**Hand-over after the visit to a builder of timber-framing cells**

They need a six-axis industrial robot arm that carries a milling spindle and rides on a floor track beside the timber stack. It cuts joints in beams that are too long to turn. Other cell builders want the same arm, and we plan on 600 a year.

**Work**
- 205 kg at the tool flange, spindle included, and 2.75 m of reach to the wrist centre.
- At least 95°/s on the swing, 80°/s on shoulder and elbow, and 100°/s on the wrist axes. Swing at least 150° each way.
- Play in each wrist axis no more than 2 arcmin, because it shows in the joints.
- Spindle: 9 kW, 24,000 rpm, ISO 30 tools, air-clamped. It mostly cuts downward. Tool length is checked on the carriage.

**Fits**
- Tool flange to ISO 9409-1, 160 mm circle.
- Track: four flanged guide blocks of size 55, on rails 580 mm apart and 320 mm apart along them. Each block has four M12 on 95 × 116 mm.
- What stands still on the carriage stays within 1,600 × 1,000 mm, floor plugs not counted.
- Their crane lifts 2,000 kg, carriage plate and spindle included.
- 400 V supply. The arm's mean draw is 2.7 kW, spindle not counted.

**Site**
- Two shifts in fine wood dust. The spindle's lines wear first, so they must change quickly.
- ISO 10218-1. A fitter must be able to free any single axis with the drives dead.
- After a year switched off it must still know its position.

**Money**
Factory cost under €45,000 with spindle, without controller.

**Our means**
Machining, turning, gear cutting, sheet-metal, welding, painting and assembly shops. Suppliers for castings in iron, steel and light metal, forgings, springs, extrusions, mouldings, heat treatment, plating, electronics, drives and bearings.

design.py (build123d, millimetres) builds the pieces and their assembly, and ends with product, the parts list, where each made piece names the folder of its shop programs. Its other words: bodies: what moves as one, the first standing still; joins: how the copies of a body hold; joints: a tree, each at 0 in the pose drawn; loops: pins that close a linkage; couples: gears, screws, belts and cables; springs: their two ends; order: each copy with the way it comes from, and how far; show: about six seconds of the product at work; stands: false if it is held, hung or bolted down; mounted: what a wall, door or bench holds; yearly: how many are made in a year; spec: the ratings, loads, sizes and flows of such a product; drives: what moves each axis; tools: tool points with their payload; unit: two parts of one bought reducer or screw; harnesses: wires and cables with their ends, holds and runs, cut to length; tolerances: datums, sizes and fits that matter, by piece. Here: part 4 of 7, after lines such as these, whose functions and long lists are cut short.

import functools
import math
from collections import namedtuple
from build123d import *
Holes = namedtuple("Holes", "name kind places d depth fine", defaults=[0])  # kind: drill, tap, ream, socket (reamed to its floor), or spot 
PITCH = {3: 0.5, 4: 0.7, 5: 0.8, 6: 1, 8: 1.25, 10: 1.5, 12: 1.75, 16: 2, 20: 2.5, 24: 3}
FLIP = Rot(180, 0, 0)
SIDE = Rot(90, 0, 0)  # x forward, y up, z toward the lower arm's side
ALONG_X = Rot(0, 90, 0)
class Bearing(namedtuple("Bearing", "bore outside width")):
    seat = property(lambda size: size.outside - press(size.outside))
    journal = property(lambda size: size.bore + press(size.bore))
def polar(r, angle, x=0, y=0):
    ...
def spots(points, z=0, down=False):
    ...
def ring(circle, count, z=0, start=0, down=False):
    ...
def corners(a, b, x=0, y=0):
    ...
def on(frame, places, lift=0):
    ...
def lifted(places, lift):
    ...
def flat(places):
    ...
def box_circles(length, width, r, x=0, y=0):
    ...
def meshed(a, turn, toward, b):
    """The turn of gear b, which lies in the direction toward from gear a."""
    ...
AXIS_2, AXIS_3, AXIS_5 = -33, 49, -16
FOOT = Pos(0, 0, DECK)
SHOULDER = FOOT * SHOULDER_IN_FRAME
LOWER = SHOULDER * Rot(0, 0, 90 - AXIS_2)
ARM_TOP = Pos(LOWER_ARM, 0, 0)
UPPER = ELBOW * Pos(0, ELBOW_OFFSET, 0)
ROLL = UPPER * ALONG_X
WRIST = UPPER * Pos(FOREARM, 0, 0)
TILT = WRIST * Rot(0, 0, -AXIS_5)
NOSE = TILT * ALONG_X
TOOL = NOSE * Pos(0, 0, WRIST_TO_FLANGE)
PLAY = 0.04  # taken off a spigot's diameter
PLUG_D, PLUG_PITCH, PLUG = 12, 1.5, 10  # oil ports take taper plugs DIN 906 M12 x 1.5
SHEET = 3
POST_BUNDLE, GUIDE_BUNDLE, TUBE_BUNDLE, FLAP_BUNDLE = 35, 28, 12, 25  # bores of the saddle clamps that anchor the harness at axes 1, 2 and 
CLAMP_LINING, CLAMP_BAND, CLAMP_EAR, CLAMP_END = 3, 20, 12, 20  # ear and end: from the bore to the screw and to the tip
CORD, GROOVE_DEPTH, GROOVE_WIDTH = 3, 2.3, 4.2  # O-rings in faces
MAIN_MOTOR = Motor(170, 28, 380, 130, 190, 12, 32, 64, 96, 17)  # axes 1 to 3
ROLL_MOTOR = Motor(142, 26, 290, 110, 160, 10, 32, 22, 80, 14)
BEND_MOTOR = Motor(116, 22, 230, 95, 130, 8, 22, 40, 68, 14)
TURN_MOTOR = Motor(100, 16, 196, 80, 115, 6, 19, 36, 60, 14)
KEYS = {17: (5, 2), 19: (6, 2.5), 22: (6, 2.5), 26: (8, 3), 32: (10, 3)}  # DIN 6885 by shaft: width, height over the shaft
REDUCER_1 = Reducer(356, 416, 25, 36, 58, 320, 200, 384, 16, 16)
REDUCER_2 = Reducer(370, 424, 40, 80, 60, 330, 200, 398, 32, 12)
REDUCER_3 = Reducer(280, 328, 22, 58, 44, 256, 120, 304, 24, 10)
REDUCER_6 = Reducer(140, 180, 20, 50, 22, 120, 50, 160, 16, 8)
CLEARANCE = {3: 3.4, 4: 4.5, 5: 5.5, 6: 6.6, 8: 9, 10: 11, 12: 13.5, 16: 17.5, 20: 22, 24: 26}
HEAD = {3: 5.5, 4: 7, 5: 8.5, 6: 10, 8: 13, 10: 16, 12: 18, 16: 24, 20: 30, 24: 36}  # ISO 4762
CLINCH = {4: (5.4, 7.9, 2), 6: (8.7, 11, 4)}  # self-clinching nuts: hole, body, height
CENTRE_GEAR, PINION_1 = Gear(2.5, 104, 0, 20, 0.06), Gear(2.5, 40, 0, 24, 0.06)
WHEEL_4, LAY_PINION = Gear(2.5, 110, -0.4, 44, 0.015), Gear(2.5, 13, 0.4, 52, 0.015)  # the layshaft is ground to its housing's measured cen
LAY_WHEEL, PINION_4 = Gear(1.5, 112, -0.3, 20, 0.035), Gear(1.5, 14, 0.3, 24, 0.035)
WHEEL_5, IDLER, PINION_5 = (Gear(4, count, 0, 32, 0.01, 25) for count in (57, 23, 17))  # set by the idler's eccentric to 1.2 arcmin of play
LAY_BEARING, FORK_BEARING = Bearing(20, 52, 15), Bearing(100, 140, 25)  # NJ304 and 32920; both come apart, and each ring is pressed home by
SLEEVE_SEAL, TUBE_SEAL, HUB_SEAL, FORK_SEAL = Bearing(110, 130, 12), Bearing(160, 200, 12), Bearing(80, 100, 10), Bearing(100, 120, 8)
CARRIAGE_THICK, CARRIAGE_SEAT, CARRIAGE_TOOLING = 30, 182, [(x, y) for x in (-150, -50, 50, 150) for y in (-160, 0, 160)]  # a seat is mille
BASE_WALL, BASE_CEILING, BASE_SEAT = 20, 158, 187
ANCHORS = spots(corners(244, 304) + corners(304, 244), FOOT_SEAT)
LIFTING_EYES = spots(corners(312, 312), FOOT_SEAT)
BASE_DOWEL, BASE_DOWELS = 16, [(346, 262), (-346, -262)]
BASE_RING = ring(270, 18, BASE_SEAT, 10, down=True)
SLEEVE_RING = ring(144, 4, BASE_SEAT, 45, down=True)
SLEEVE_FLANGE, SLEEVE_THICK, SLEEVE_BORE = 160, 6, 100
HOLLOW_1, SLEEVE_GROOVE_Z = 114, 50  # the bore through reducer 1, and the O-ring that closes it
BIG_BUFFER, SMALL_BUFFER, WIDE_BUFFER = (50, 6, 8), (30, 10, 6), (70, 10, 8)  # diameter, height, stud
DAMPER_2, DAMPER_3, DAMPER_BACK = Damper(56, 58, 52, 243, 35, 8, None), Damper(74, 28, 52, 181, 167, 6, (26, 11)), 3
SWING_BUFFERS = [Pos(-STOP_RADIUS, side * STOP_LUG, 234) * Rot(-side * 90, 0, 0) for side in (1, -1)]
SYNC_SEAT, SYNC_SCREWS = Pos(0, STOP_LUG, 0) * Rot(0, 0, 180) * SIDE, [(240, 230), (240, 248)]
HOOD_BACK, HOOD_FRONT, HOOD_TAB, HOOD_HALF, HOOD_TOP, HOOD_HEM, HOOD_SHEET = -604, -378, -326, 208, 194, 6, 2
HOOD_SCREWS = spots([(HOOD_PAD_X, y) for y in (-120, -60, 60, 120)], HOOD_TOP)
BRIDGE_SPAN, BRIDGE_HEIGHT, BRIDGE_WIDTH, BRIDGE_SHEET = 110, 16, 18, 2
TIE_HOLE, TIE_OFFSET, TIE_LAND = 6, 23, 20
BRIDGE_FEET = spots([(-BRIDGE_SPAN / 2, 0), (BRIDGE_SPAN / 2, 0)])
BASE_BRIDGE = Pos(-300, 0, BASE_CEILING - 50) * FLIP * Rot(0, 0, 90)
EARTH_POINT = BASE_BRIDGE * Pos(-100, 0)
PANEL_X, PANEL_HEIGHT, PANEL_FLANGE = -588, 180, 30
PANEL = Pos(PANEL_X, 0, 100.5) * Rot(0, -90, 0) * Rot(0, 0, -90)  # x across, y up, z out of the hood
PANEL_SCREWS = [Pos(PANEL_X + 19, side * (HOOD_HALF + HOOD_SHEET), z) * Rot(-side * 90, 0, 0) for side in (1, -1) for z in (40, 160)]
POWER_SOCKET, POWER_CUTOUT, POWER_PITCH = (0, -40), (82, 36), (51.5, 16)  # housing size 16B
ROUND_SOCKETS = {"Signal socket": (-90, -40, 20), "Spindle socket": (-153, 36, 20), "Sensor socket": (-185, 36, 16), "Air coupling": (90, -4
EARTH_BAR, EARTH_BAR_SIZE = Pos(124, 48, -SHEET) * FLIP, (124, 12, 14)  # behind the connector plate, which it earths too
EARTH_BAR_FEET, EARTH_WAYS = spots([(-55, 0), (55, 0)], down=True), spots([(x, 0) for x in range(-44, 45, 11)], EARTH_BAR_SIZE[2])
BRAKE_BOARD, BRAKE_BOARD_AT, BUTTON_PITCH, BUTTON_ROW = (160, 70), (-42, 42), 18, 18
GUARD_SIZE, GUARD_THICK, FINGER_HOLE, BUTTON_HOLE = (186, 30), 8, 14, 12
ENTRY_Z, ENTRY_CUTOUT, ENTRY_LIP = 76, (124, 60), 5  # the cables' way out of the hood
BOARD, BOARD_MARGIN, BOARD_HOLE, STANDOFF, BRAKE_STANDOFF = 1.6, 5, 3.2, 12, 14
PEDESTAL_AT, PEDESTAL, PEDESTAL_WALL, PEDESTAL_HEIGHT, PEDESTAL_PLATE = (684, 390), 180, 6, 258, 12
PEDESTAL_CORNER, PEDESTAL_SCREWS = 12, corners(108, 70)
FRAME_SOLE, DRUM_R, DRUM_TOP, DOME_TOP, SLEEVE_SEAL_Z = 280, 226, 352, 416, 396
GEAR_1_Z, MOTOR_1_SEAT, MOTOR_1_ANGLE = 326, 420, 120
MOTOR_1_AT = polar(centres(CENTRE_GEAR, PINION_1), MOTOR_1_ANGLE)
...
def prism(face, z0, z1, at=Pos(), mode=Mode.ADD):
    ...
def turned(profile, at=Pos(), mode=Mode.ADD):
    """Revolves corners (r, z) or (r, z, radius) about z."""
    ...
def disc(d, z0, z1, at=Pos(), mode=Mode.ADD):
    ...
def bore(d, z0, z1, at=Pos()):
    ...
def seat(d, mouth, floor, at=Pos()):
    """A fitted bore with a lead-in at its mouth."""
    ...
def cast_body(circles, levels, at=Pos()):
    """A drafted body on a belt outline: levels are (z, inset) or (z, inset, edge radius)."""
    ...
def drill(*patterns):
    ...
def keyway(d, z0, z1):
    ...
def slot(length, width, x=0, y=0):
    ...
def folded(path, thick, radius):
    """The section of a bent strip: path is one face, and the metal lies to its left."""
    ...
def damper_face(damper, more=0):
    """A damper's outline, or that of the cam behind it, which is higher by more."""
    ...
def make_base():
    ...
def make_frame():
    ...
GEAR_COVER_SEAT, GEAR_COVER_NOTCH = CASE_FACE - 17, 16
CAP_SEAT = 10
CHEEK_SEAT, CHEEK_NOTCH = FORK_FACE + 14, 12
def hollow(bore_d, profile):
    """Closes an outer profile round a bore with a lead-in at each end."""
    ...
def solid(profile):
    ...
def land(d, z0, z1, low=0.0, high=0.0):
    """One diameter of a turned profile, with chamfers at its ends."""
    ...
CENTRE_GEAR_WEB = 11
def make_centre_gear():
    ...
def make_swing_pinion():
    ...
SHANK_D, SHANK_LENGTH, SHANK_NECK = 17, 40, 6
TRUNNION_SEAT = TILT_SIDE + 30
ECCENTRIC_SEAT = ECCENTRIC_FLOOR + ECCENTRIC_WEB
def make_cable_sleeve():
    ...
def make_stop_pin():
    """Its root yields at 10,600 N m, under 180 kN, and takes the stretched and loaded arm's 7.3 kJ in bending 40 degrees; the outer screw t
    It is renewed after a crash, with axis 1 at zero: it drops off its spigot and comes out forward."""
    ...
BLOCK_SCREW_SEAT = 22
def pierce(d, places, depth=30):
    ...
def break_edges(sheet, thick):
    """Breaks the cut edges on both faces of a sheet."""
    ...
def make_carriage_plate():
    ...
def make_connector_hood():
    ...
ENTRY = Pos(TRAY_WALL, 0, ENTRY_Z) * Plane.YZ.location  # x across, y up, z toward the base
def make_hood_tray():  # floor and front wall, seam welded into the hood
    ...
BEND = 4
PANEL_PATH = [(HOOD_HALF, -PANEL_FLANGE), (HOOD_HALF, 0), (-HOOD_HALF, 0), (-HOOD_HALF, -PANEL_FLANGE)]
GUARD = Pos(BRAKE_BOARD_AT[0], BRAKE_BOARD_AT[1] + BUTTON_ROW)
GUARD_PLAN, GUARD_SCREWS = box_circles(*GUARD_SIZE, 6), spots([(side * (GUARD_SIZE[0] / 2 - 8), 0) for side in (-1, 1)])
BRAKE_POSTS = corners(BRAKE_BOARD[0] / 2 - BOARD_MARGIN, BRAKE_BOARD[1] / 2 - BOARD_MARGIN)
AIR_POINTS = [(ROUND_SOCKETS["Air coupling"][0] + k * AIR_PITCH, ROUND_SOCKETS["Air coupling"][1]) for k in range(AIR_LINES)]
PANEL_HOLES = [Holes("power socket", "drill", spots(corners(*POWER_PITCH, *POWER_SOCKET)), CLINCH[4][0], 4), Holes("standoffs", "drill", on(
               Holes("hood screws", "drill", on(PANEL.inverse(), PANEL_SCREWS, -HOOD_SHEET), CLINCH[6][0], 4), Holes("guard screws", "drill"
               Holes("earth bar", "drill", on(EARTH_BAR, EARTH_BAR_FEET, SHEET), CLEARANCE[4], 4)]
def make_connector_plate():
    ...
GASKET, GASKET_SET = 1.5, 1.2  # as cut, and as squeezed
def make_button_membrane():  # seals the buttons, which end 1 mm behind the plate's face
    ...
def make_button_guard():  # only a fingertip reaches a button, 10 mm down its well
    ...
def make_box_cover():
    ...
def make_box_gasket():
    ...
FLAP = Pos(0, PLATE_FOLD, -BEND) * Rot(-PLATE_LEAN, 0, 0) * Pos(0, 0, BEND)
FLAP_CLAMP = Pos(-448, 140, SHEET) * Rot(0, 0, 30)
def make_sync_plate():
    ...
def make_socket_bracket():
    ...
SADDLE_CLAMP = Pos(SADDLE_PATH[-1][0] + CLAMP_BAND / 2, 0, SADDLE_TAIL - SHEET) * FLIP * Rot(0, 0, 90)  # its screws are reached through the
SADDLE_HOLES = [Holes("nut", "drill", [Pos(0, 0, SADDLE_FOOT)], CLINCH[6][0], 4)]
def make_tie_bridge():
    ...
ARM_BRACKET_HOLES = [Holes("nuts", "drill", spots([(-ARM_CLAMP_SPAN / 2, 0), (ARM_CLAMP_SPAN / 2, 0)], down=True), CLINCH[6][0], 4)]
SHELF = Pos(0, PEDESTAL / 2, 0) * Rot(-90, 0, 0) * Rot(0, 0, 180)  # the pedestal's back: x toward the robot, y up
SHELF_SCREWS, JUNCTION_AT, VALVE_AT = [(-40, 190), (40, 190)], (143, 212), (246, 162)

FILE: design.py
SHELF_PLAN = [(-60, 160, 5), (100, 160, 5), (190, 128, 5), (290, 128, 5), (290, 196, 5), (190, 196, 5), (190, 262, 5), (-60, 230, 5)]
SHELF_UNIT_SCREWS = [(x + dx, y) for x, y in (JUNCTION_AT, VALVE_AT) for dx in (-30, 30)]
HATCH, HATCH_SIZE, HATCH_SCREWS = Pos(0, -PEDESTAL / 2, PEDESTAL_HEIGHT / 2) * SIDE, (104, 220), spots(corners(43, 87))
PEDESTAL_HOLES = [Holes("valve plate screws", "tap", on(SHELF, spots(SHELF_SCREWS)), 6, PEDESTAL_WALL + 3), Holes("cover screws", "tap", on(HATCH, HATCH_SCREWS), 4, PEDESTAL_WALL + 3),
                  Holes("inspection hole", "drill", [HATCH], 40, PEDESTAL_WALL + 1)]
PEDESTAL_LID_HOLES = [Holes("tool setter", "tap", [Pos(0, 0, PEDESTAL_PLATE)], 12, PEDESTAL_PLATE + 4)]
PEDESTAL_FOOT, PEDESTAL_LID = box_circles(PEDESTAL + 64, PEDESTAL + 14, 12), box_circles(PEDESTAL - 6, PEDESTAL - 6, 10)


def make_pedestal_tube():
    with BuildPart() as tube:
        with BuildSketch():
            RectangleRounded(PEDESTAL, PEDESTAL, PEDESTAL_CORNER)
            RectangleRounded(PEDESTAL - 2 * PEDESTAL_WALL, PEDESTAL - 2 * PEDESTAL_WALL, PEDESTAL_CORNER - PEDESTAL_WALL, mode=Mode.SUBTRACT)
        extrude(amount=PEDESTAL_HEIGHT)
        drill(*PEDESTAL_HOLES)
    return tube.part


def make_pedestal_foot():
    with BuildPart() as foot:
        prism(belt(PEDESTAL_FOOT), 0, PEDESTAL_PLATE)
        pierce(CLEARANCE[10], spots(PEDESTAL_SCREWS))
        pierce(40, [Pos()])  # vent
    return foot.part


def make_pedestal_lid():
    with BuildPart() as lid:
        prism(belt(PEDESTAL_LID), 0, PEDESTAL_PLATE)
        drill(*PEDESTAL_LID_HOLES)
    return lid.part


def make_pedestal_cover():
    with BuildPart() as cover:
        prism(belt(box_circles(*HATCH_SIZE, 4)), 0, BRIDGE_SHEET)
        pierce(CLEARANCE[4], HATCH_SCREWS)
    return cover.part


def make_valve_plate():
    with BuildPart() as plate:
        prism(outline(SHELF_PLAN), 0, SHEET)
        break_edges(plate, SHEET)
        pierce(CLEARANCE[6], spots(SHELF_SCREWS + SHELF_UNIT_SCREWS))
    return plate.part


def bare_board(size):
    with BuildPart() as board:
        Box(*size, BOARD, align=(Align.CENTER, Align.CENTER, Align.MIN))
        pierce(BOARD_HOLE, spots(corners(size[0] / 2 - BOARD_MARGIN, size[1] / 2 - BOARD_MARGIN)))
    return board.part


def make_measurement_board():
    return bare_board(MEASURE_BOARD)


def make_brake_board():
    return bare_board(BRAKE_BOARD)


def make_saddle_plate():
    with BuildPart() as cover:
        prism(belt(box_circles(TUBE_PLATE, TUBE_PLATE, 8)), 0, SHEET)
        pierce(CLEARANCE[6], [Pos()])
    return cover.part


TILT_COVER_D = 150


def make_tilt_cover():
    with BuildPart() as cover:
        disc(TILT_COVER_D, 0, SHEET)
        pierce(CLEARANCE[6], spots(flat(TILT_COVER_RING)))
    return cover.part


def fitted_length(spring):
    return SPRING_FRONT - PISTON_X + SPRINGS[spring].seat


def coil(spring):
    outside, wire, *_ = SPRINGS[spring]
    with BuildPart() as tube:
        disc(outside, 0, fitted_length(spring))
        bore(outside - 2 * wire, 0, fitted_length(spring))
    return tube.part


def make_outer_spring():
    return coil("Outer spring")


def make_middle_spring():
    return coil("Middle spring")


def make_inner_spring():
    return coil("Inner spring")


# ================================================================ bought units and standard parts
def thread(d, place, length, male=False, pitch=None):
    return {"male": male, "d": d, "pitch": pitch or PITCH[d], "from": point(place), "to": point(place, 0, 0, -length)}


def threads(*patterns):
    return [thread(holes.d, place, holes.depth, pitch=holes.fine) for holes in patterns if holes.kind == "tap" for place in holes.places]


def point(frame, x=0, y=0, z=0):
    return [round(v, 3) for v in (frame * Pos(x, y, z)).position]


def way(frame, x=0, y=0, z=1):
    return [round(v, 6) for v in ((frame * Pos(x, y, z)).position - frame.position).normalized()]


def hexagon(flats, z0, z1, mode=Mode.ADD):
    prism(outline([polar(flats / math.sqrt(3), 60 * k) for k in range(6)]), z0, z1, mode=mode)


@functools.cache
def make_cap_screw(d, length):
    with BuildPart() as screw:
        turned(solid(land(d, -length, 0, low=0.6 if d > 5 else 0.3) + land(HEAD[d], 0, d, high=d / 10)))
        hexagon({3: 2.5, 4: 3, 5: 4, 6: 5, 8: 6, 10: 8, 12: 10, 16: 14, 20: 17, 24: 19}[d], 0.45 * d, d, Mode.SUBTRACT)
    return screw.part


@functools.cache
def make_ring(bore_d, outside, width):
    with BuildPart() as plain:
        turned([(bore_d / 2, 0), (outside / 2, 0), (outside / 2, width), (bore_d / 2, width)])
    return plain.part


def make_inner_ring(bearing, parted=0):
    return make_ring(bearing.bore, (parted or (bearing.bore + bearing.outside) / 2) - 0.06, bearing.width)


def make_outer_ring(bearing, parted=0):
    return make_ring(parted or (bearing.bore + bearing.outside) / 2, bearing.outside, bearing.width)


@functools.cache
def make_lip_seal(seal):
    with BuildPart() as lip:
        r, outer, w = seal.bore / 2, seal.outside / 2, seal.width
        turned([(r + 1, 0), (outer, 0), (outer, w), (outer - 2, w), (outer - 2, 2), (r + 3, 2), (r + 2.5, w - 1), (r + 0.8, w - 1), (r - 0.3, w - 2.5)])
    return lip.part


def make_fork_shield():  # its rim springs against the cup's face, and keeps the grease in the bearing and the dust out
    with BuildPart() as shield:
        r, rim, lip = FORK_SHIM.bore / 2, FORK_BEARING.outside / 2 - 1, FORK_FLOOR - FORK_CONE
        turned([(r, 0), (rim - FORK_SHIELD, 0, 1), (rim - FORK_SHIELD, lip), (rim, lip), (rim, FORK_SHIELD, 1.5), (r, FORK_SHIELD)])
    return shield.part


def make_wiper():
    with BuildPart() as wiper:
        r, outer, w = WIPER.bore / 2, WIPER.outside / 2, WIPER.width
        turned([(r + 1, 0), (outer, 0), (outer, w), (r + 2.5, w), (r + 0.6, w + 2), (r - 0.3, w + 2), (r + 1, w - 2)])
    return wiper.part


@functools.cache
def make_o_ring(bore_d):
    with BuildPart() as o_ring:
        Torus((bore_d + CORD) / 2, CORD / 2)
    return o_ring.part


def groove(spigot):
    turned(corners(GROOVE_WIDTH / 2, GROOVE_DEPTH / 2, (spigot - PLAY + GROOVE_WIDTH) / 2, GROOVE_DEPTH / 2), mode=Mode.SUBTRACT)


def make_locknut(d, outside, width):
    with BuildPart() as nut:
        turned([(d / 2, 0), *land(outside, 0, width, low=width / 4), (d / 2, width)])
        with PolarLocations(outside / 2, 4):
            Box(outside / 14, outside / 12, 3 * width, mode=Mode.SUBTRACT)
    return nut.part


def make_nut(d, flats, height):
    with BuildPart() as nut:
        hexagon(flats, 0, height)
        bore(d, 0, height)
    return nut.part


def make_clinch_nut(d):
    with BuildPart() as nut:
        hole, body, height = CLINCH[d]
        turned([(d / 2, -0.9), *land(hole, -0.9, 0), *land(body, 0, height), (d / 2, height)])
    return nut.part


def make_diamond_pin(shank=22, length=40, oversize=0.03):  # r6 shank; the head is relieved toward the round dowel, so it only clocks the base
    with BuildPart() as pin:
        turned(solid(land(BASE_DOWEL + oversize, 0, shank - 1, low=1.5) + land(BASE_DOWEL, shank, length, high=1.5)))
        for side in (-1, 1):
            prism(outline([(side * x, y) for x, y in ((0.5, 9), (5.5, 0), (0.5, -9), (9, -9), (9, 9))]), shank, length, mode=Mode.SUBTRACT)
    return pin.part


def make_dowel(d, length):
    with BuildPart() as dowel:
        turned(solid(land(d, 0, length, d / 10, d / 10)))
    return dowel.part


def make_key(length, width=8, height=7):
    with BuildPart() as key:
        prism(belt(slot(length, width)), 0, height)
    return key.part


def make_buffer(d, height, stud):
    with BuildPart() as buffer:
        turned(solid(land(stud, -1.5 * stud, 0) + [(d / 2, 0), (d / 2, height, 3)]))
    return buffer.part


@functools.cache
def make_damper(damper):
    with BuildPart() as block:
        prism(damper_face(damper), 0, damper.thick)
        bore(HEAD[damper.screw] + 1, DAMPER_BACK, damper.thick)
        bore(CLEARANCE[damper.screw], 0, DAMPER_BACK)
    return block.part


def make_lifting_eye():
    with BuildPart() as eye:  # DIN 580 M16
        turned(solid(land(16, -27, 0, low=1) + [(17.5, 0), (17.5, 6), (9, 13)]))
        with Locations(Pos(0, 0, 32) * SIDE):
            Torus(24.5, 7)
    return eye.part


def motor_sockets(motor):
    """The mouths of the power and the resolver socket."""
    if motor is BEND_MOTOR:
        return [Pos(0, y, motor.length) for y in (-16, 16)]
    if motor is TURN_MOTOR:
        return [Pos(motor.square / 2 - 1, y, 100) * ALONG_X for y in (-7, 7)]
    return [Pos(motor.square / 2 + 22, y, 110) if motor is ROLL_MOTOR else Pos(motor.square / 2 + 22, y, 0.8 * motor.length) * FLIP for y in (-20, 22)]


@functools.cache
def make_motor_stator(motor):
    with BuildPart() as stator:
        length, body = motor.length, motor.square - 2
        prism(belt(box_circles(body, body, 4)), motor.flange, 0.8 * length)
        prism(belt(box_circles(*[motor.circle - HEAD[motor.screw] - 6] * 2, 4)), 0, length, Rot(0, 0, 45), Mode.INTERSECT)
        prism(belt(box_circles(motor.square, motor.square, motor.corner)), 0, motor.flange)
        turned(solid(land(motor.spigot - PLAY, -4, 0, low=0.5)))
        if motor is ROLL_MOTOR:
            prism(belt(box_circles(50, 80, 6, motor.square / 2 + 17)), 50, 110)
        groove(motor.spigot)
        bore(motor.shaft + 8.06, -4, length)
        bore(motor.rotor + 2, 0.1 * length, 0.6 * length)
        bore(0.8 * body, 0.66 * length, length)
        pierce(CLEARANCE[motor.screw], flange_ring(motor), motor.flange)
    return stator.part


@functools.cache
def make_motor_rotor(motor):
    with BuildPart() as rotor:
        length = motor.length
        turned(solid(land(motor.shaft, -motor.reach, -3, low=1) + land(motor.shaft + 8, -3, 0.1 * length + 0.1) + land(motor.rotor, 0.1 * length + 0.1, 0.6 * length - 0.1)
                     + land(motor.shaft + 8, 0.6 * length - 0.1, 0.8 * length) + land(16, 0.8 * length, 0.93 * length)))
        if motor is ROLL_MOTOR:
            bore(SHANK_D, -motor.reach, SHANK_LENGTH - motor.reach)
            keyway(SHANK_D, -motor.reach, SHANK_LENGTH - motor.reach)
        else:
            width, height = KEYS[motor.shaft]
            prism(belt(slot(motor.reach - 16, width, motor.reach / 2 + 5)), 0, motor.shaft / 2 + height, ALONG_X)
    return rotor.part


@functools.cache
def make_motor_brake(motor):
    with BuildPart() as brake:
        turned(hollow(motor.shaft + 9, land(0.8 * (motor.square - 2), 0.66 * motor.length, 0.81 * motor.length)))
    return brake.part


@functools.cache
def make_motor_resolver(motor):
    with BuildPart() as resolver:
        turned(hollow(17, land(52, 0.81 * motor.length, 0.81 * motor.length + 22)))
    return resolver.part

@functools.cache
def make_motor_cover(motor):
    with BuildPart() as cover:
        r, z = motor.square / 2 - 3, 0.8 * motor.length
        turned([(0, z), (r, z), (r - 2, motor.length, 10), (0, motor.length)])
        if motor is MAIN_MOTOR:
            prism(belt(box_circles(64, 84, 8, motor.square / 2 + 12)), z, motor.length - 12)
        bore(2 * r - 12, z, motor.length - 6)
    return cover.part


OUTPUT_HOLES = {
    REDUCER_1: Holes("base screws", "tap", ring(270, 18, REDUCER_1.face, 10), 16, 28),
    REDUCER_2: Holes("arm screws", "tap", spots(flat(SHOULDER_RING), REDUCER_2.face), 16, 28),
    REDUCER_3: Holes("arm screws", "tap", spots(flat(ELBOW_RING), REDUCER_3.face), 10, 22),
    REDUCER_6: Holes("flange screws", "tap", lifted(CARRIER_6_RING, REDUCER_6.face), 10, 18),
}
MOTOR_6_HOLES = Holes("motor screws", "tap", on(FLIP, flange_ring(TURN_MOTOR), REDUCER_6.back), 6, 12)
INPUT_1_HOLES = Holes("gear screws", "tap", on(FLIP, CENTRE_RING, GEAR_1_Z - FRAME_SOLE), 8, 18)
RACE = 12


def races(reducer):
    """Where the two main bearings begin."""
    return (22 if reducer is REDUCER_6 else 8) - reducer.back, reducer.face - 10 - RACE


def main_bearing(reducer):
    return Bearing(reducer.carrier - 16, (reducer.carrier + reducer.case) / 2, RACE)


def make_reducer_case(reducer):
    with BuildPart() as case:
        turned(solid(land(reducer.case - PLAY, -reducer.back, 0, low=1) + land(reducer.flange, 0, reducer.thick, high=1)))
        disc(reducer.case, 1, reducer.face - 2)
        bore(reducer.carrier + 0.2, races(reducer)[0] - 8, reducer.face)
        for z in races(reducer):
            bore(main_bearing(reducer).outside, z, z + RACE)
        groove(reducer.case)
        pierce(CLEARANCE[reducer.screw], case_ring(reducer), reducer.thick)
        if reducer is REDUCER_6:
            pierce(14, case_ring(reducer, reducer.thick), 9)
            bore(TURN_MOTOR.spigot, -reducer.back, 0)
            drill(MOTOR_6_HOLES)
    return case.part


def input_size(reducer):
    return {REDUCER_1: CENTRE_HUB, REDUCER_6: 36}.get(reducer, 60)


def make_reducer_carrier(reducer):
    with BuildPart() as carrier:
        rear, front = races(reducer)
        turned(solid(land(reducer.carrier, rear - 6, rear - 0.05) + land(main_bearing(reducer).bore - 0.06, rear - 0.05, front + RACE + 0.05)
                     + land(reducer.carrier, front + RACE + 0.05, reducer.face, high=1) + land(reducer.pilot - PLAY, reducer.face, reducer.face + 5, high=1)))
        bore(input_size(reducer) + 0.08, -reducer.back, 0.1)
        bore(input_size(reducer) + 12, -10.1, 0.1)
        if reducer is REDUCER_1:
            seat(HOLLOW_1, reducer.face + 5, 0)
        drill(OUTPUT_HOLES[reducer])
    return carrier.part


def make_reducer_input(reducer, motor=None):
    with BuildPart() as gear:
        back = races(reducer)[0] - 6 if motor else FRAME_SOLE - GEAR_1_Z
        turned(solid(land(input_size(reducer), back, -10) + land(input_size(reducer) + 10, -10, 0)))
        if motor:
            seat(motor.shaft, back, -8)
            keyway(motor.shaft, back, -8)
        else:
            turned(solid(land(CENTRE_BORE - PLAY, back - 5, back, low=0.5)))
            bore(HOLLOW_1, back - 5, 0)
            drill(INPUT_1_HOLES)
    return gear.part


GEARBOX_HOLES = [Holes("fixing screws", "tap", spots(GEARBOX_POINTS, GEARBOX / 2), 10, 18), Holes("motor screws", "tap", on(MOTOR_5, flange_ring(BEND_MOTOR)), 8, 18)]


def make_gearbox_case():  # seats on flange sealant, which closes its pilot and screw holes
    with BuildPart() as case:
        shaft = Pos(PINION_5_X, 0)
        prism(belt(box_circles(GEARBOX, GEARBOX, 16)), -GEARBOX_LENGTH - 52, 0, MOTOR_5)
        turned(solid(land(GEARBOX_PILOT - PLAY, 0, GEARBOX / 2 + 4, high=1)), shaft)
        bore(GEARBOX_SHAFT + 0.06, -45.1, GEARBOX, shaft)
        bore(92, -30.1, -4.9, shaft)
        bore(BEND_MOTOR.spigot, -5, 0, MOTOR_5)
        bore(40.06, -64.6, 0, MOTOR_5)
        bore(52, -55.1, -44.9, MOTOR_5)
        drill(*GEARBOX_HOLES)
    return case.part


def make_gearbox_output():
    with BuildPart() as shaft:
        turned(solid(land(GEARBOX_SHAFT, -45, -30) + land(90, -30, -5) + land(GEARBOX_SHAFT, -5, GEARBOX / 2 + 4)))
        seat(GEARBOX_BORE, GEARBOX / 2 + 4, -22)
        keyway(GEARBOX_BORE, -22, GEARBOX)
    return shaft.part


def make_gearbox_input():
    with BuildPart() as shaft:
        turned(solid(land(40, -64.5, -55) + land(50, -55, -45) + land(40, -45, -7)))
        seat(BEND_MOTOR.shaft, -7, -42)
        keyway(BEND_MOTOR.shaft, -42, 0)
    return shaft.part


SPINDLE_HOLES = Holes("fixing screws", "tap", on(Rot(-90, 0, 0), spots(MOUNT_POINTS, SPINDLE / 2)), 8, 18)
SPINDLE_PORTS, VALVE_PORTS = spots([(25, 20), (-25, 20)], SPINDLE_TOP), spots([(-8, -SPINDLE / 2 - 11), (8, -SPINDLE / 2 - 11)], 200)
SPINDLE_GLAND, SPINDLE_TIE = Pos(42, -SPINDLE / 2 - 18, 110), Pos(2 - SPINDLE / 2, 36, 250) * Rot(-22, 0, 0) * Rot(0, -90, 0)
SPINDLE_SOCKETS, SPINDLE_SOCKET_HEIGHT = {23: SPINDLE_GLAND, 12: SPINDLE_PORTS[0]}, 10  # M23 for the motor, M12 for the sensors
SPINDLE_PLATE_Z = 16
SPINDLE_SIDE_SCREWS = [Pos(side * (SPINDLE / 2 - step), y, z) * Rot(0, side * 90, 0) for side in (-1, 1) for step, y, z in ((2, 36, 140), (0, 46, -80))]


def make_spindle_housing():
    with BuildPart() as housing:
        prism(belt(box_circles(SPINDLE, SPINDLE, 7)), SPINDLE_BOTTOM - 12, 132)
        prism(belt(box_circles(SPINDLE - 4, SPINDLE - 4, 8)), 132, SPINDLE_TOP)
        prism(belt(box_circles(32, 40, 4)), -36, 0, SPINDLE_GLAND)  # terminal box
        prism(outline([(-13, 0), (-9, 0), (-9, 3), (9, 3), (9, 0), (13, 0), (13, 6, 2), (-13, 6, 2)]), -4, 4, SPINDLE_TIE * Rot(0, 0, 90) * SIDE)  # eye for a cable tie
        prism(belt(box_circles(132, 66, 3)), 0, 1, Pos(-SPINDLE / 2, 0, SPINDLE_PLATE_Z) * Rot(0, -90, 0))  # rating plate
        for d, place in SPINDLE_SOCKETS.items():
            disc(d, 0, SPINDLE_SOCKET_HEIGHT, place)
        for place in SPINDLE_SIDE_SCREWS:
            bore(11, -4, 0, place)
            disc(8.5, -4, -0.5, place)
            prism(outline([polar(2.3, 60 * k) for k in range(6)]), -3, 0, place, Mode.SUBTRACT)
        bore(80.08, SPINDLE_BOTTOM - 12, 100.1)
        drill(SPINDLE_HOLES)
    return housing.part


def make_spindle_valve():
    with BuildPart() as valve:
        prism(belt(box_circles(44, 36, 6, 0, -SPINDLE / 2 - 32)), 34, 166)
        prism(belt(box_circles(30, 20, 3, 0, -SPINDLE / 2 - 10)), 84, 200)
        turned(solid(land(20, 0, 2) + land(14, 2, 5, high=1)), Pos(-22, -SPINDLE / 2 - 32, 52) * Rot(0, -90, 0))  # button that frees the tool
    return valve.part


def make_spindle_nose():
    with BuildPart() as nose:
        turned(solid(land(SPINDLE_NOSE_D, SPINDLE_NOSE, SPINDLE_BOTTOM - 26, low=4)))
        prism(belt(box_circles(SPINDLE, SPINDLE, 12)), SPINDLE_BOTTOM - 26, SPINDLE_BOTTOM - 12)
        bore(50.08, SPINDLE_NOSE, SPINDLE_BOTTOM)
    return nose.part


TAPER = [(15.875, SPINDLE_NOSE - 12), (8.9, SPINDLE_NOSE + 35.8)]  # ISO 30 (ISO 7388-1)


def make_spindle_shaft():
    with BuildPart() as shaft:
        turned(solid(land(50, SPINDLE_NOSE - 12, SPINDLE_BOTTOM - 11.9) + land(80, SPINDLE_BOTTOM - 11.9, 100)))
        turned(solid(TAPER), mode=Mode.SUBTRACT)
    return shaft.part


def make_tool_holder():
    with BuildPart() as holder:
        z = TAPER[0][1]
        turned(solid(land(60, HOLDER_END, HOLDER_END + 26, 4, 3) + land(40, HOLDER_END + 26, z - 20) + [(25, z - 20), (25, z - 14), (22, z - 11), (25, z - 8), (25, z - 2), (TAPER[0][0], z - 2)] + TAPER))
        bore(CUTTER_D, HOLDER_END, HOLDER_END + 40)
    return holder.part


def make_cutter():
    with BuildPart() as cutter:
        with BuildSketch() as flutes:
            Circle(CUTTER_D / 2 - 0.05)
            with PolarLocations(CUTTER_D / 2, 2):
                Circle(3.6, mode=Mode.SUBTRACT)
        add(Solid.extrude_linear_with_rotation(flutes.face(), (0, 0, 0), (0, 0, 55), 240))
        disc(CUTTER_D, 55, HOLDER_END + 40 - CUTTER_END)
    return cutter.part


def make_power_socket():
    with BuildPart() as socket:
        prism(belt(box_circles(116, 45, 4)), 0, 4)
        prism(belt(box_circles(92, 43, 5)), 4, 28)
        prism(belt(box_circles(POWER_CUTOUT[0] - 2, POWER_CUTOUT[1] - 2, 3)), -14, 0)
        pierce(CLEARANCE[4], spots(corners(*POWER_PITCH)))
    return socket.part


EARTH_BAR_HOLES = Holes("fixing screws", "tap", EARTH_BAR_FEET, 4, 10)


def make_earth_bar():
    with BuildPart() as bar:
        Box(*EARTH_BAR_SIZE, align=(Align.CENTER, Align.CENTER, Align.MIN))
        drill(EARTH_BAR_HOLES, Holes("ways", "drill", EARTH_WAYS, 5.5, 2))
    return bar.part


@functools.cache
def make_bulkhead(d, passage=0):
    with BuildPart() as socket:
        turned(solid(land(d, -14, 0, low=0.5) + land(d + 2, 0, 22, high=1)))
        hexagon(d + 5, 0, 5)
        bore(d - 6, 20, 22)
        if passage:
            bore(passage, -14, 22)
    return socket.part


def make_spacer():
    with BuildPart() as spacer:
        hexagon(5.5, 0, STANDOFF)
        disc(3, -6, 0)
        bore(3, STANDOFF - 7, STANDOFF)
    return spacer.part


def make_battery():
    with BuildPart() as battery:
        prism(belt(box_circles(34, 100, 4)), 0, 3)
        prism(belt(box_circles(34, 72, 6)), 3, 36)
        pierce(CLEARANCE[4], spots([(0, -44), (0, 44)]))
    return battery.part


def make_grommet():
    with BuildPart() as grommet:
        turned(hollow(17, land(BOX_ENTRY_D, -BOX_WALL, 0, low=1) + land(BOX_ENTRY_D + 8, 0, 4, high=1)))
    return grommet.part


ENTRY_BORES = {TIE_OFFSET: 36, -TIE_OFFSET: 25}  # for the robot's harness and the dress pack


def make_entry_grommet():
    with BuildPart() as grommet:
        plan = box_circles(*ENTRY_CUTOUT, 16)
        prism(belt(plan), -HOOD_SHEET, 0)
        for z in (0, -HOOD_SHEET - ENTRY_LIP):
            prism(belt(plan, -2), z, z + ENTRY_LIP)
        for x, d in ENTRY_BORES.items():
            pierce(d, [Pos(x, 0)])
    return grommet.part


def make_plate_seal():  # on the connector plate's upper and lower edge, squeezed from 4 to 3.5
    with BuildPart() as strip:
        prism(folded(PANEL_PATH, SHEET, BEND), -PANEL_HEIGHT / 2 - 4, -PANEL_HEIGHT / 2, SIDE)
    return strip.part


CLAMP_BORE, CLAMP_HEIGHT = 26, 44


def make_cable_clamp():
    with BuildPart() as clamp:
        prism(outline([(-32, 0), (32, 0), (32, CLAMP_HEIGHT, 2), (-32, CLAMP_HEIGHT, 2)]), -15, 15, SIDE)
        bore(CLAMP_BORE, -15, 15, Pos(0, 0, CLAMP_HEIGHT / 2) * SIDE)
        pierce(CLEARANCE[6], spots([(-CLAMP_PITCH, 0), (CLAMP_PITCH, 0)]), CLAMP_HEIGHT)
    return clamp.part


def make_saddle_clamp(bundle):
    with BuildPart() as clamp:
        middle, half, end = bundle / 2 + CLAMP_LINING, bundle / 2 + CLAMP_LINING + 2, bundle / 2 + CLAMP_END
        side = [(end, 0), (end, 2), (half, 2, 1), (half, middle + half, half - 0.5)]
        prism(outline(side + [(-x, *rest) for x, *rest in side[::-1]]), -CLAMP_BAND / 2, CLAMP_BAND / 2, SIDE)
        bore(bundle, -CLAMP_BAND, CLAMP_BAND, Pos(0, 0, middle) * SIDE)
        for place in clamp_screws(bundle):
            disc(10, -8, 0, place)
        pierce(6, clamp_screws(bundle))
    return clamp.part


REEL_HOLES = Holes("fixing screw", "tap", [FLIP], 8, 16)


def make_spring_reel():
    with BuildPart() as reel:
        turned(solid(land(80, 0, 34, 2, 4)))
        turned(solid(land(14, 30, 48) + land(3, 48, 84) + land(14, 84, 93, low=2)), Pos(0, 0, 24) * ALONG_X)
        drill(REEL_HOLES)
    return reel.part


UNIT_HOLES = Holes("fixing screws", "tap", spots([(-30, 0), (30, 0)]), 6, 11)


def make_junction_box():
    with BuildPart() as box:
        prism(belt(box_circles(96, 116, 6)), -64, 0)
        add(cast_body(box_circles(100, 120, 8), [(-84, 0, 3), (-64, 0)]))
        drill(UNIT_HOLES)
    return box.part


def make_air_valve():
    with BuildPart() as valve:
        prism(belt(box_circles(96, 40, 3, 0, -10)), -70, 0)
        for x in (-32, 0, 32):
            prism(belt(box_circles(26, 34, 3, x, 24)), -64, -6)
        drill(UNIT_HOLES)
    return valve.part


def make_tool_setter():
    with BuildPart() as setter:
        turned(solid(land(12, -PEDESTAL_PLATE, 0) + land(38, 0, 44, high=1) + land(28, 44, 50) + land(36, 50, 76, 1, 1)))
    return setter.part


def make_bulkhead_nut(d):
    return make_nut(d, d + 5, 4)


@functools.cache
def make_oil_plug():
    with BuildPart() as plug:
        turned(solid(land(PLUG_D, -PLUG, 0, 0.6, 0.3)))
        hexagon(6, -5, 0, Mode.SUBTRACT)
    return plug.part


@functools.cache
def make_sealing_cap(length=5, wall=0.8):
    with BuildPart() as plug:
        turned(solid(land(10, -length, 0, low=0.5)))
        bore(10 - 2 * wall, wall - length, 0)
    return plug.part


# ================================================================ places in the product
MOTORS = {1: (MAIN_MOTOR, FOOT * MOTOR_1), 2: (MAIN_MOTOR, FOOT * MOTOR_2 * Rot(0, 0, 180)), 3: (MAIN_MOTOR, UPPER * MOTOR_3),
          4: (ROLL_MOTOR, UPPER * MOTOR_4), 5: (BEND_MOTOR, WRIST * MOTOR_5), 6: (TURN_MOTOR, TILT * MOTOR_6)}
REDUCERS = {1: (REDUCER_1, FOOT * SEAT_1), 2: (REDUCER_2, SHOULDER), 3: (REDUCER_3, UPPER * SEAT_3), 6: (REDUCER_6, TILT * SEAT_6)}
M1, M2, M3, M4, M5, M6 = (place for _, place in MOTORS.values())
R1, R2, R3, R6 = (place for _, place in REDUCERS.values())
PINION_1_TURN = Rot(0, 0, meshed(CENTRE_GEAR, 0, MOTOR_1_ANGLE, PINION_1))
LAY_TURN = meshed(WHEEL_4, 0, LAY_ANGLE, LAY_PINION)
LAY = ROLL * Pos(*LAY_AT, LAY_FRONT) * Rot(0, 0, LAY_TURN) * FLIP
ROTOR_4 = M4 * Rot(0, 0, meshed(LAY_WHEEL, LAY_TURN, PINION_4_ANGLE, PINION_4) - MOTOR_4_TURN)
PINION_4_AT = ROTOR_4 * FLIP * Pos(0, 0, ROLL_MOTOR.reach + SHANK_NECK)
IDLER_TURN = meshed(WHEEL_5, -AXIS_5, IDLER_ANGLE, IDLER)
IDLER_AT = WRIST * Pos(*IDLER_XY) * Rot(0, 0, IDLER_TURN)
PINION_5_AT = WRIST * Pos(PINION_5_X, 0) * Rot(0, 0, meshed(IDLER, IDLER_TURN, PINION_5_ANGLE, PINION_5))
EAR_PIN = LOWER * Pos(*EAR_AT, BALANCER_SIDE)
ROD = BARREL * Pos(0, 0, PISTON_X)
BLOCKS = [TRUNNIONS * side * Pos(0, 0, -HORN_IN - HORN_THICK / 2) for side in (FLIP, Pos())]
CAP = ROLL * Pos(0, 0, COVER_BACK) * Rot(0, 180, 0) * Rot(0, 0, 180)
CHEEKS = [WRIST, WRIST * FLIP]
COVERS = lifted(CHEEKS, GASKET_SET)
PLATE = FOOT * SIDE * Pos(0, 0, HORN_FACE)
MOUNT = TOOL * Pos(0, 0, ADAPTER_LENGTH)
STAND = Pos(*PEDESTAL_AT, CARRIAGE_THICK)
SETTER = STAND * Pos(0, 0, 2 * PEDESTAL_PLATE + PEDESTAL_HEIGHT)
VALVE_PLATE, PEDESTAL_COVER = on(STAND * Pos(0, 0, PEDESTAL_PLATE), [SHELF, HATCH])
SOCKETS = FOOT * PANEL
PLATE_EDGES = [SOCKETS, SOCKETS * Rot(0, 0, 180)]
BRAKE_BOARD_PLACE = SOCKETS * Pos(*BRAKE_BOARD_AT, -BRAKE_STANDOFF - BOARD)
MEASURE_BOARD_PLACE = FOOT * BOX * Pos(*MEASURE_BOARD_AT, STANDOFF - BOX_DEPTH)
ARM_BRACKETS = [LOWER * Pos(x, 0, ARM_FRONT - ARM_WALL) * FLIP * Rot(0, 0, 90) for x in ARM_CLAMPS]
TIE_BRIDGES = [FOOT * BASE_BRIDGE, *on(UPPER, HOUSING_BRIDGES)]
UNIONS = on(LOWER * COUPLINGS * COUPLING_FACE, spots(UNION_POINTS))
ARM_SOCKETS = {name: LOWER * COUPLINGS * COUPLING_FACE * Pos(x, y) for name, (x, y, _) in COUPLING_SOCKETS.items()}
REEL = LOWER * REEL_SCREW * FLIP * Pos(0, 0, BACK_WALL) * Rot(0, 0, 37)
SADDLE = UPPER * Pos(TUBE_PLATE_X, 0)
SADDLE_CLAMPS = {"Post clamp": (POST_BUNDLE, "frame", FOOT * POST * POST_CLAMP), "Guide clamp": (GUIDE_BUNDLE, "frame", FOOT * GUIDE * GUIDE_CLAMP), "Forearm clamp": (TUBE_BUNDLE, "forearm", SADDLE * SADDLE_CLAMP),
                 "Flap clamp": (FLAP_BUNDLE, "frame", PLATE * FLAP * FLAP_CLAMP)}
SEALING_CAPS = on(WRIST, CHEEK_TOOLING + THROAT_TOOLING, -1)
BREATHERS = lifted([BALANCER, BALANCER * FLIP], TRUNNION_END - 1)
WASHER_16, WASHER_24 = (17, 30, 3), (25, 44, 4)  # ISO 7089
EARTH_WASHER = (6.4, 11, 0.7)  # DIN 6798
SLEEVE_O_RING, HUB_O_RING = HOLLOW_1 - 5, TUBE_PILOT - 2 * CORD
UP = lambda z: Pos(0, 0, z)

SCREWS = {  # thread, length, the body that carries them, the faces under their heads
    "Anchor bolt": (24, 70, "base", on(FOOT, ANCHORS, WASHER_24[2])),
    "Base screw": (16, 60, "base", on(FOOT, BASE_RING)),
    "Sleeve screw": (6, 16, "base", on(FOOT, SLEEVE_RING, SLEEVE_THICK)),
    "Base bridge screw": (6, 12, "base", on(TIE_BRIDGES[0], BRIDGE_FEET, BRIDGE_SHEET)),
    "Earth screw": (6, 10, "base", on(FOOT, [EARTH_POINT], EARTH_WASHER[2])),
    "Sync plate screw": (5, 12, "base", on(FOOT * SYNC_SEAT, spots(SYNC_SCREWS), SHEET)),
    "Hood screw": (8, 16, "base", on(FOOT, HOOD_SCREWS, HOOD_SHEET)),
    "Connector plate screw": (6, 10, "base", on(FOOT, PANEL_SCREWS)),
    "Power socket screw": (4, 10, "base", on(SOCKETS, PANEL_HOLES[0].places, 4)),
    "Earth bar screw": (4, 12, "base", on(SOCKETS * EARTH_BAR, EARTH_BAR_FEET, SHEET)),
    "Guard screw": (4, 16, "base", on(SOCKETS * GUARD, GUARD_SCREWS, GASKET_SET + GUARD_THICK)),
    "Brake board screw": (3, 6, "base", on(BRAKE_BOARD_PLACE, spots(BRAKE_POSTS, 0, True))),
    "Pedestal screw": (10, 25, "base", on(STAND, spots(PEDESTAL_SCREWS, PEDESTAL_PLATE))),
    "Pedestal cover screw": (4, 10, "base", on(PEDESTAL_COVER, HATCH_SCREWS, BRIDGE_SHEET)),
    "Valve plate screw": (6, 12, "base", on(VALVE_PLATE, spots(SHELF_SCREWS + SHELF_UNIT_SCREWS, SHEET))),
    "Reducer 1 screw": (16, 45, "frame", on(R1, case_ring(REDUCER_1, REDUCER_1.thick))),
    "Stop pin screw": (20, 60, "frame", on(FOOT * STOP_PIN_SEAT, STOP_SCREWS, STOP_THICK)),
    "Centre gear screw": (8, 25, "centre gear", on(FOOT, CENTRE_RING, GEAR_1_Z + CENTRE_GEAR_WEB)),
    "Motor 1 screw": (12, 30, "frame", on(M1, flange_ring(MAIN_MOTOR, MAIN_MOTOR.flange))),
    "Reducer 2 screw": (12, 60, "frame", on(R2, case_ring(REDUCER_2, REDUCER_2.thick))),
    "Motor 2 screw": (12, 30, "frame", on(M2, flange_ring(MAIN_MOTOR, MAIN_MOTOR.flange))),
    "Bearing block screw": (16, 45, "frame", on(FOOT, BLOCK_SCREWS, BLOCK_SCREW_SEAT)),
    "Cable plate screw": (8, 16, "frame", on(PLATE, spots(PLATE_POINTS, SHEET) + spots(STRIP_POINTS, 2 * SHEET))),
    "Cable guide screw": (8, 16, "frame", on(FOOT, GUIDE_SCREWS, SHEET)),
    "Harness post screw": (6, 12, "frame", on(FOOT * POST, POST_FEET, SHEET)),
    "Box cover screw": (6, 16, "frame", on(FOOT * BOX, spots(BOX_RIM, GASKET_SET + SHEET))),
    "Measurement board screw": (3, 6, "frame", on(FOOT * BOX, BOARD_POSTS, STANDOFF + BOARD)),
    "Battery screw": (4, 10, "frame", on(FOOT * BOX, BATTERY_SCREWS, 3)),
    "Shoulder screw": (16, 50, "lower arm", on(LOWER, SHOULDER_RING, WASHER_16[2])),
    "Elbow screw": (10, 50, "lower arm", on(LOWER * ARM_TOP, ELBOW_RING)),
    "Shoulder buffer screw": (DAMPER_2.screw, 20, "lower arm", on(LOWER, SHOULDER_BUFFERS, DAMPER_BACK)),
    "Elbow buffer screw": (DAMPER_3.screw, 12, "lower arm", on(LOWER * ARM_TOP, ELBOW_BUFFERS, DAMPER_BACK)),
    "Coupling bracket screw": (6, 25, "lower arm", on(LOWER * COUPLINGS, COUPLING_FEET, ARM_WALL + 2)),
    "Arm bracket screw": (6, 25, "lower arm", on(LOWER, ARM_CLAMP_SCREWS)),
    "Reel screw": (8, 25, "lower arm", on(LOWER, [REEL_SCREW], -REEL_SPOT_DEPTH)),
    "Arm earth screw": (6, 8, "lower arm", on(LOWER, [ARM_EARTH], EARTH_WASHER[2])),
    "End plate screw": (10, 25, "balancer", on(BARREL, END_RING, END_PLATE)),
    "End cover screw": (6, 10, "balancer", on(BARREL, END_COVER_RING, END_COVER_SHEET)),
    "Guide tube screw": (8, 25, "balancer", on(BARREL, GUIDE_RING, GUIDE_THICK - 5)),
    "Reducer 3 screw": (10, 40, "arm housing", on(R3, case_ring(REDUCER_3, REDUCER_3.thick))),
    "Motor 3 screw": (12, 30, "arm housing", on(M3, flange_ring(MAIN_MOTOR, MAIN_MOTOR.flange))),
    "Motor 4 screw": (10, 25, "arm housing", on(M4, flange_ring(ROLL_MOTOR, ROLL_MOTOR.flange))),
    "Gear cover screw": (8, 30, "arm housing", on(ROLL, spots(CASE_POINTS, GEAR_COVER_SEAT, True))),
    "Rear cap screw": (6, 20, "arm housing", on(ROLL, CAP_RING, CAP_SEAT)),
    "Housing bridge screw": (6, 12, "arm housing", [foot for bridge in TIE_BRIDGES[1:3] for foot in on(bridge, BRIDGE_FEET, BRIDGE_SHEET)]),
    "Socket bracket screw": (6, 12, "forearm", on(WRIST * SOCKET_BRACKET, SOCKET_FEET, BRIDGE_SHEET)),
    "Cable clamp screw": (6, 55, "arm housing", on(UPPER * CLAMP_PAD, spots([(-CLAMP_PITCH, 0), (CLAMP_PITCH, 0)], CLAMP_HEIGHT))),
    "Roll wheel screw": (10, 40, "forearm", on(ROLL, WHEEL_4_RING, WHEEL_4_WEB)),
    "Wrist screw": (12, 40, "forearm", on(ROLL, WRIST_RING)),
    "Saddle screw": (6, 25, "forearm", [UPPER * Pos(TUBE_PLATE_X, 0, TUBE_PAD + SHEET)]),
    "Gearbox screw": (10, 70, "forearm", on(WRIST, spots(GEARBOX_POINTS, GEARBOX_SCREW_SEAT))),
    "Eccentric screw": (16, 70, "forearm", [WRIST * IDLER_PIN * UP(ECCENTRIC_SEAT)]),
    "Motor 5 screw": (8, 25, "forearm", on(M5, flange_ring(BEND_MOTOR, BEND_MOTOR.flange))),

    "Wrist cover screw": (6, 25, "forearm", [place for cover in COVERS for place in on(cover, spots(CHEEK_POINTS, CHEEK_SEAT))]),
    "Bend wheel screw": (12, 70, "tilt body", on(TILT, TILT_RING, WHEEL_5_SEAT)),
    "Trunnion screw": (8, 45, "tilt body", on(TILT * FLIP, TILT_RING, TRUNNION_SEAT)),
    "Tilt cover screw": (6, 12, "tilt body", on(NOSE, TILT_COVER_RING, SHEET)),
    "Motor 6 screw": (6, 25, "tilt body", on(M6, flange_ring(TURN_MOTOR, TURN_MOTOR.flange))),
    "Reducer 6 screw": (8, 25, "tilt body", on(R6, case_ring(REDUCER_6, REDUCER_6.thick - 9))),
    "Tool flange screw": (10, 25, "tool flange", on(TOOL, CARRIER_6_RING, FLANGE_SCREW_SEAT)),
    "Adapter screw": (12, 40, "tool flange", on(TOOL, FLANGE_RING[::2], ADAPTER_SCREW_SEAT)),
    "Mount screw": (10, 40, "tool flange", on(MOUNT, ADAPTER_RING, MOUNT_SCREW_SEAT)),
    "Spindle screw": (8, 50, "tool flange", on(MOUNT, spots(MOUNT_POINTS, 0, True))),
    **{f"{name} screw": (6, 12, body, on(place, clamp_screws(bundle, -SHEET))) for name, (bundle, body, place) in SADDLE_CLAMPS.items()},
}
OIL_PLUGS = {
    "Frame oil plug": ("frame", on(FOOT, FRAME_PLUGS + FRAME_DRAIN + SWING_PLUGS)),
    "Housing oil plug": ("arm housing", on(UPPER, HOUSING_PLUGS + ELBOW_PLUGS)),
    "Cover oil plug": ("forearm", [place for cover in COVERS for place in on(cover, spots(COVER_PLUGS, FORK_OUT - 1))]),
    "Fork oil plug": ("forearm", on(WRIST, spots(WRIST_TOOLING_Z, FORK_FLOOR))),
}
CLINCH_NUTS = {  # thread, the sheet of each, and the mouths of their holes on the screws' side
    "Socket nut": (4, ["Connector plate-1"] * 4, on(SOCKETS, PANEL_HOLES[0].places)),
    "Guard nut": (4, ["Connector plate-1"] * 2, on(SOCKETS, PANEL_HOLES[3].places)),
    "Hood nut": (6, ["Connector plate-1"] * 4, on(SOCKETS, PANEL_HOLES[2].places)),
    "Bracket nut": (6, [f"Arm cable bracket-{k}" for k in (1, 1, 2, 2)], [place for bracket in ARM_BRACKETS for place in on(bracket, ARM_BRACKET_HOLES[0].places)]),
    "Coupling bracket nut": (6, ["Coupling bracket-1"] * 2, on(LOWER * COUPLINGS, COUPLING_FEET)),
    "Saddle nut": (6, ["Cable saddle-1"], on(SADDLE, SADDLE_HOLES[0].places)),
}


def clinch_nuts(name):
    d, _, places = CLINCH_NUTS[name]
    return [place * UP(-SHEET) * FLIP * make_clinch_nut(d) for place in places]


def screws(name):
    d, length, _, places = SCREWS[name]
    return [place * make_cap_screw(d, length) for place in places]


def copies(piece, places):
    return [place * piece for place in places]


if __name__ == "__main__":
    assembly = Compound(children=[
        Pos() * make_carriage_plate(),  # Carriage plate-1
        FOOT * Pos(*BASE_DOWELS[0], -22) * make_dowel(BASE_DOWEL, 40),  # Base dowel-1
        FOOT * Pos(*BASE_DOWELS[1], -22) * Rot(0, 0, math.degrees(math.atan2(*BASE_DOWELS[0][::-1]))) * make_diamond_pin(),  # Diamond pin-1
        FOOT * make_base(),  # Base-1
        *copies(make_ring(*WASHER_24), on(FOOT, ANCHORS)),  # Anchor washer
        *copies(make_lifting_eye(), on(FOOT, LIFTING_EYES)),  # Lifting eye
        *copies(make_buffer(*BIG_BUFFER), on(FOOT, SWING_BUFFERS)),  # Swing buffer
        FOOT * SYNC_SEAT * make_sync_plate(),  # Sync plate-1
        FOOT * UP(BASE_SEAT) * make_cable_sleeve(),  # Cable sleeve-1
        FOOT * UP(BASE_SEAT + SLEEVE_GROOVE_Z) * make_o_ring(SLEEVE_O_RING),  # Sleeve O-ring-1
        FOOT * EARTH_POINT * make_ring(*EARTH_WASHER),  # Earth washer-1
        *copies(make_tie_bridge(), TIE_BRIDGES),  # Tie bridge
        WRIST * SOCKET_BRACKET * make_socket_bracket(),  # Socket bracket-1
        FOOT * make_connector_hood(),  # Connector hood-1
        FOOT * make_hood_tray(),  # Hood tray-1
        FOOT * ENTRY * make_entry_grommet(),  # Entry grommet-1
        SOCKETS * make_connector_plate(),  # Connector plate-1
        *copies(make_plate_seal(), PLATE_EDGES),  # Plate seal
        SOCKETS * GUARD * make_button_membrane(),  # Button membrane-1
        SOCKETS * GUARD * UP(GASKET_SET) * make_button_guard(),  # Button guard-1
        SOCKETS * Pos(*POWER_SOCKET) * make_power_socket(),  # Power socket-1
        SOCKETS * EARTH_BAR * make_earth_bar(),  # Earth bar-1
        SOCKETS * Pos(*ROUND_SOCKETS["Signal socket"][:2]) * make_bulkhead(ROUND_SOCKETS["Signal socket"][2]),  # Signal socket-1
        SOCKETS * Pos(*ROUND_SOCKETS["Signal socket"][:2], -SHEET) * FLIP * make_bulkhead_nut(ROUND_SOCKETS["Signal socket"][2]),  # Signal socket nut-1
        SOCKETS * Pos(*ROUND_SOCKETS["Spindle socket"][:2]) * make_bulkhead(ROUND_SOCKETS["Spindle socket"][2]),  # Spindle socket-1
        SOCKETS * Pos(*ROUND_SOCKETS["Spindle socket"][:2], -SHEET) * FLIP * make_bulkhead_nut(ROUND_SOCKETS["Spindle socket"][2]),  # Spindle socket nut-1
        SOCKETS * Pos(*ROUND_SOCKETS["Sensor socket"][:2]) * make_bulkhead(ROUND_SOCKETS["Sensor socket"][2]),  # Sensor socket-1
        SOCKETS * Pos(*ROUND_SOCKETS["Sensor socket"][:2], -SHEET) * FLIP * make_bulkhead_nut(ROUND_SOCKETS["Sensor socket"][2]),  # Sensor socket nut-1
        *copies(make_bulkhead(ROUND_SOCKETS["Air coupling"][2], 5), on(SOCKETS, spots(AIR_POINTS))),  # Air coupling
        *copies(make_bulkhead_nut(ROUND_SOCKETS["Air coupling"][2]), on(SOCKETS, spots(AIR_POINTS, -SHEET, True))),  # Air coupling nut
        *copies(make_ring(3, 4.2, BRAKE_STANDOFF), on(SOCKETS * Pos(*BRAKE_BOARD_AT), spots(BRAKE_POSTS, 0, True))),  # Standoff
        BRAKE_BOARD_PLACE * make_brake_board(),  # Brake release board-1
        STAND * make_pedestal_foot(),  # Pedestal foot-1
        STAND * UP(PEDESTAL_PLATE) * make_pedestal_tube(),  # Pedestal tube-1
        STAND * UP(PEDESTAL_PLATE + PEDESTAL_HEIGHT) * make_pedestal_lid(),  # Pedestal lid-1
        PEDESTAL_COVER * make_pedestal_cover(),  # Pedestal cover-1
        SETTER * make_tool_setter(),  # Tool setter-1
        VALVE_PLATE * make_valve_plate(),  # Valve plate-1
        VALVE_PLATE * Pos(*JUNCTION_AT) * make_junction_box(),  # Junction box-1
        VALVE_PLATE * Pos(*VALVE_AT) * make_air_valve(),  # Air valve block-1
        R1 * make_reducer_case(REDUCER_1),  # Reducer 1 case-1
        R1 * make_reducer_carrier(REDUCER_1),  # Reducer 1 carrier-1
        R1 * make_reducer_input(REDUCER_1),  # Reducer 1 input-1
        *copies(make_ring(*main_bearing(REDUCER_1)), [R1 * UP(z) for z in races(REDUCER_1)]),  # Reducer 1 main bearing
        R1 * UP(GROOVE_DEPTH / 2) * make_o_ring(REDUCER_1.case),  # Reducer 1 O-ring-1
        FOOT * UP(GEAR_1_Z) * make_centre_gear(),  # Centre gear-1
        FOOT * make_frame(),  # Turning frame-1
        FOOT * UP(SLEEVE_SEAL_Z + SLEEVE_SEAL.width) * FLIP * make_lip_seal(SLEEVE_SEAL),  # Sleeve seal-1
        FOOT * STOP_PIN_SEAT * make_stop_pin(),  # Stop pin-1
        M1 * make_motor_stator(MAIN_MOTOR),  # Motor 1 stator-1
        M1 * PINION_1_TURN * make_motor_rotor(MAIN_MOTOR),  # Motor 1 rotor-1
        M1 * make_motor_brake(MAIN_MOTOR),  # Motor 1 brake-1
        M1 * make_motor_resolver(MAIN_MOTOR),  # Motor 1 resolver-1
        M1 * make_motor_cover(MAIN_MOTOR),  # Motor 1 cover-1
        M1 * UP(GROOVE_DEPTH / 2) * make_o_ring(MAIN_MOTOR.spigot),  # Motor 1 O-ring-1
        FOOT * Pos(*MOTOR_1_AT, GEAR_1_Z - 2) * PINION_1_TURN * make_swing_pinion(),  # Swing pinion-1
        R2 * make_reducer_case(REDUCER_2),  # Reducer 2 case-1
        LOWER * make_reducer_carrier(REDUCER_2),  # Reducer 2 carrier-1
        R2 * Rot(0, 0, 180) * make_reducer_input(REDUCER_2, MAIN_MOTOR),  # Reducer 2 input-1
        *copies(make_ring(*main_bearing(REDUCER_2)), [R2 * UP(z) for z in races(REDUCER_2)]),  # Reducer 2 main bearing
        R2 * UP(GROOVE_DEPTH / 2) * make_o_ring(REDUCER_2.case),  # Reducer 2 O-ring-1
        M2 * make_motor_stator(MAIN_MOTOR),  # Motor 2 stator-1
        M2 * make_motor_rotor(MAIN_MOTOR),  # Motor 2 rotor-1
        M2 * make_motor_brake(MAIN_MOTOR),  # Motor 2 brake-1
        M2 * make_motor_resolver(MAIN_MOTOR),  # Motor 2 resolver-1
        M2 * make_motor_cover(MAIN_MOTOR),  # Motor 2 cover-1
        M2 * UP(GROOVE_DEPTH / 2) * make_o_ring(MAIN_MOTOR.spigot),  # Motor 2 O-ring-1
        *copies(make_damper(DAMPER_2), on(LOWER, SHOULDER_BUFFERS)),  # Shoulder buffer
        *copies(make_spacer(), on(FOOT * BOX, BOARD_POSTS)),  # Board spacer
        MEASURE_BOARD_PLACE * make_measurement_board(),  # Measurement board-1
        FOOT * BOX * Pos(*BATTERY_AT, -BOX_DEPTH) * make_battery(),  # Battery-1
        FOOT * BOX_ENTRY * make_grommet(),  # Grommet-1
        FOOT * BOX * make_box_gasket(),  # Box gasket-1
        FOOT * BOX * UP(GASKET_SET) * make_box_cover(),  # Box cover-1
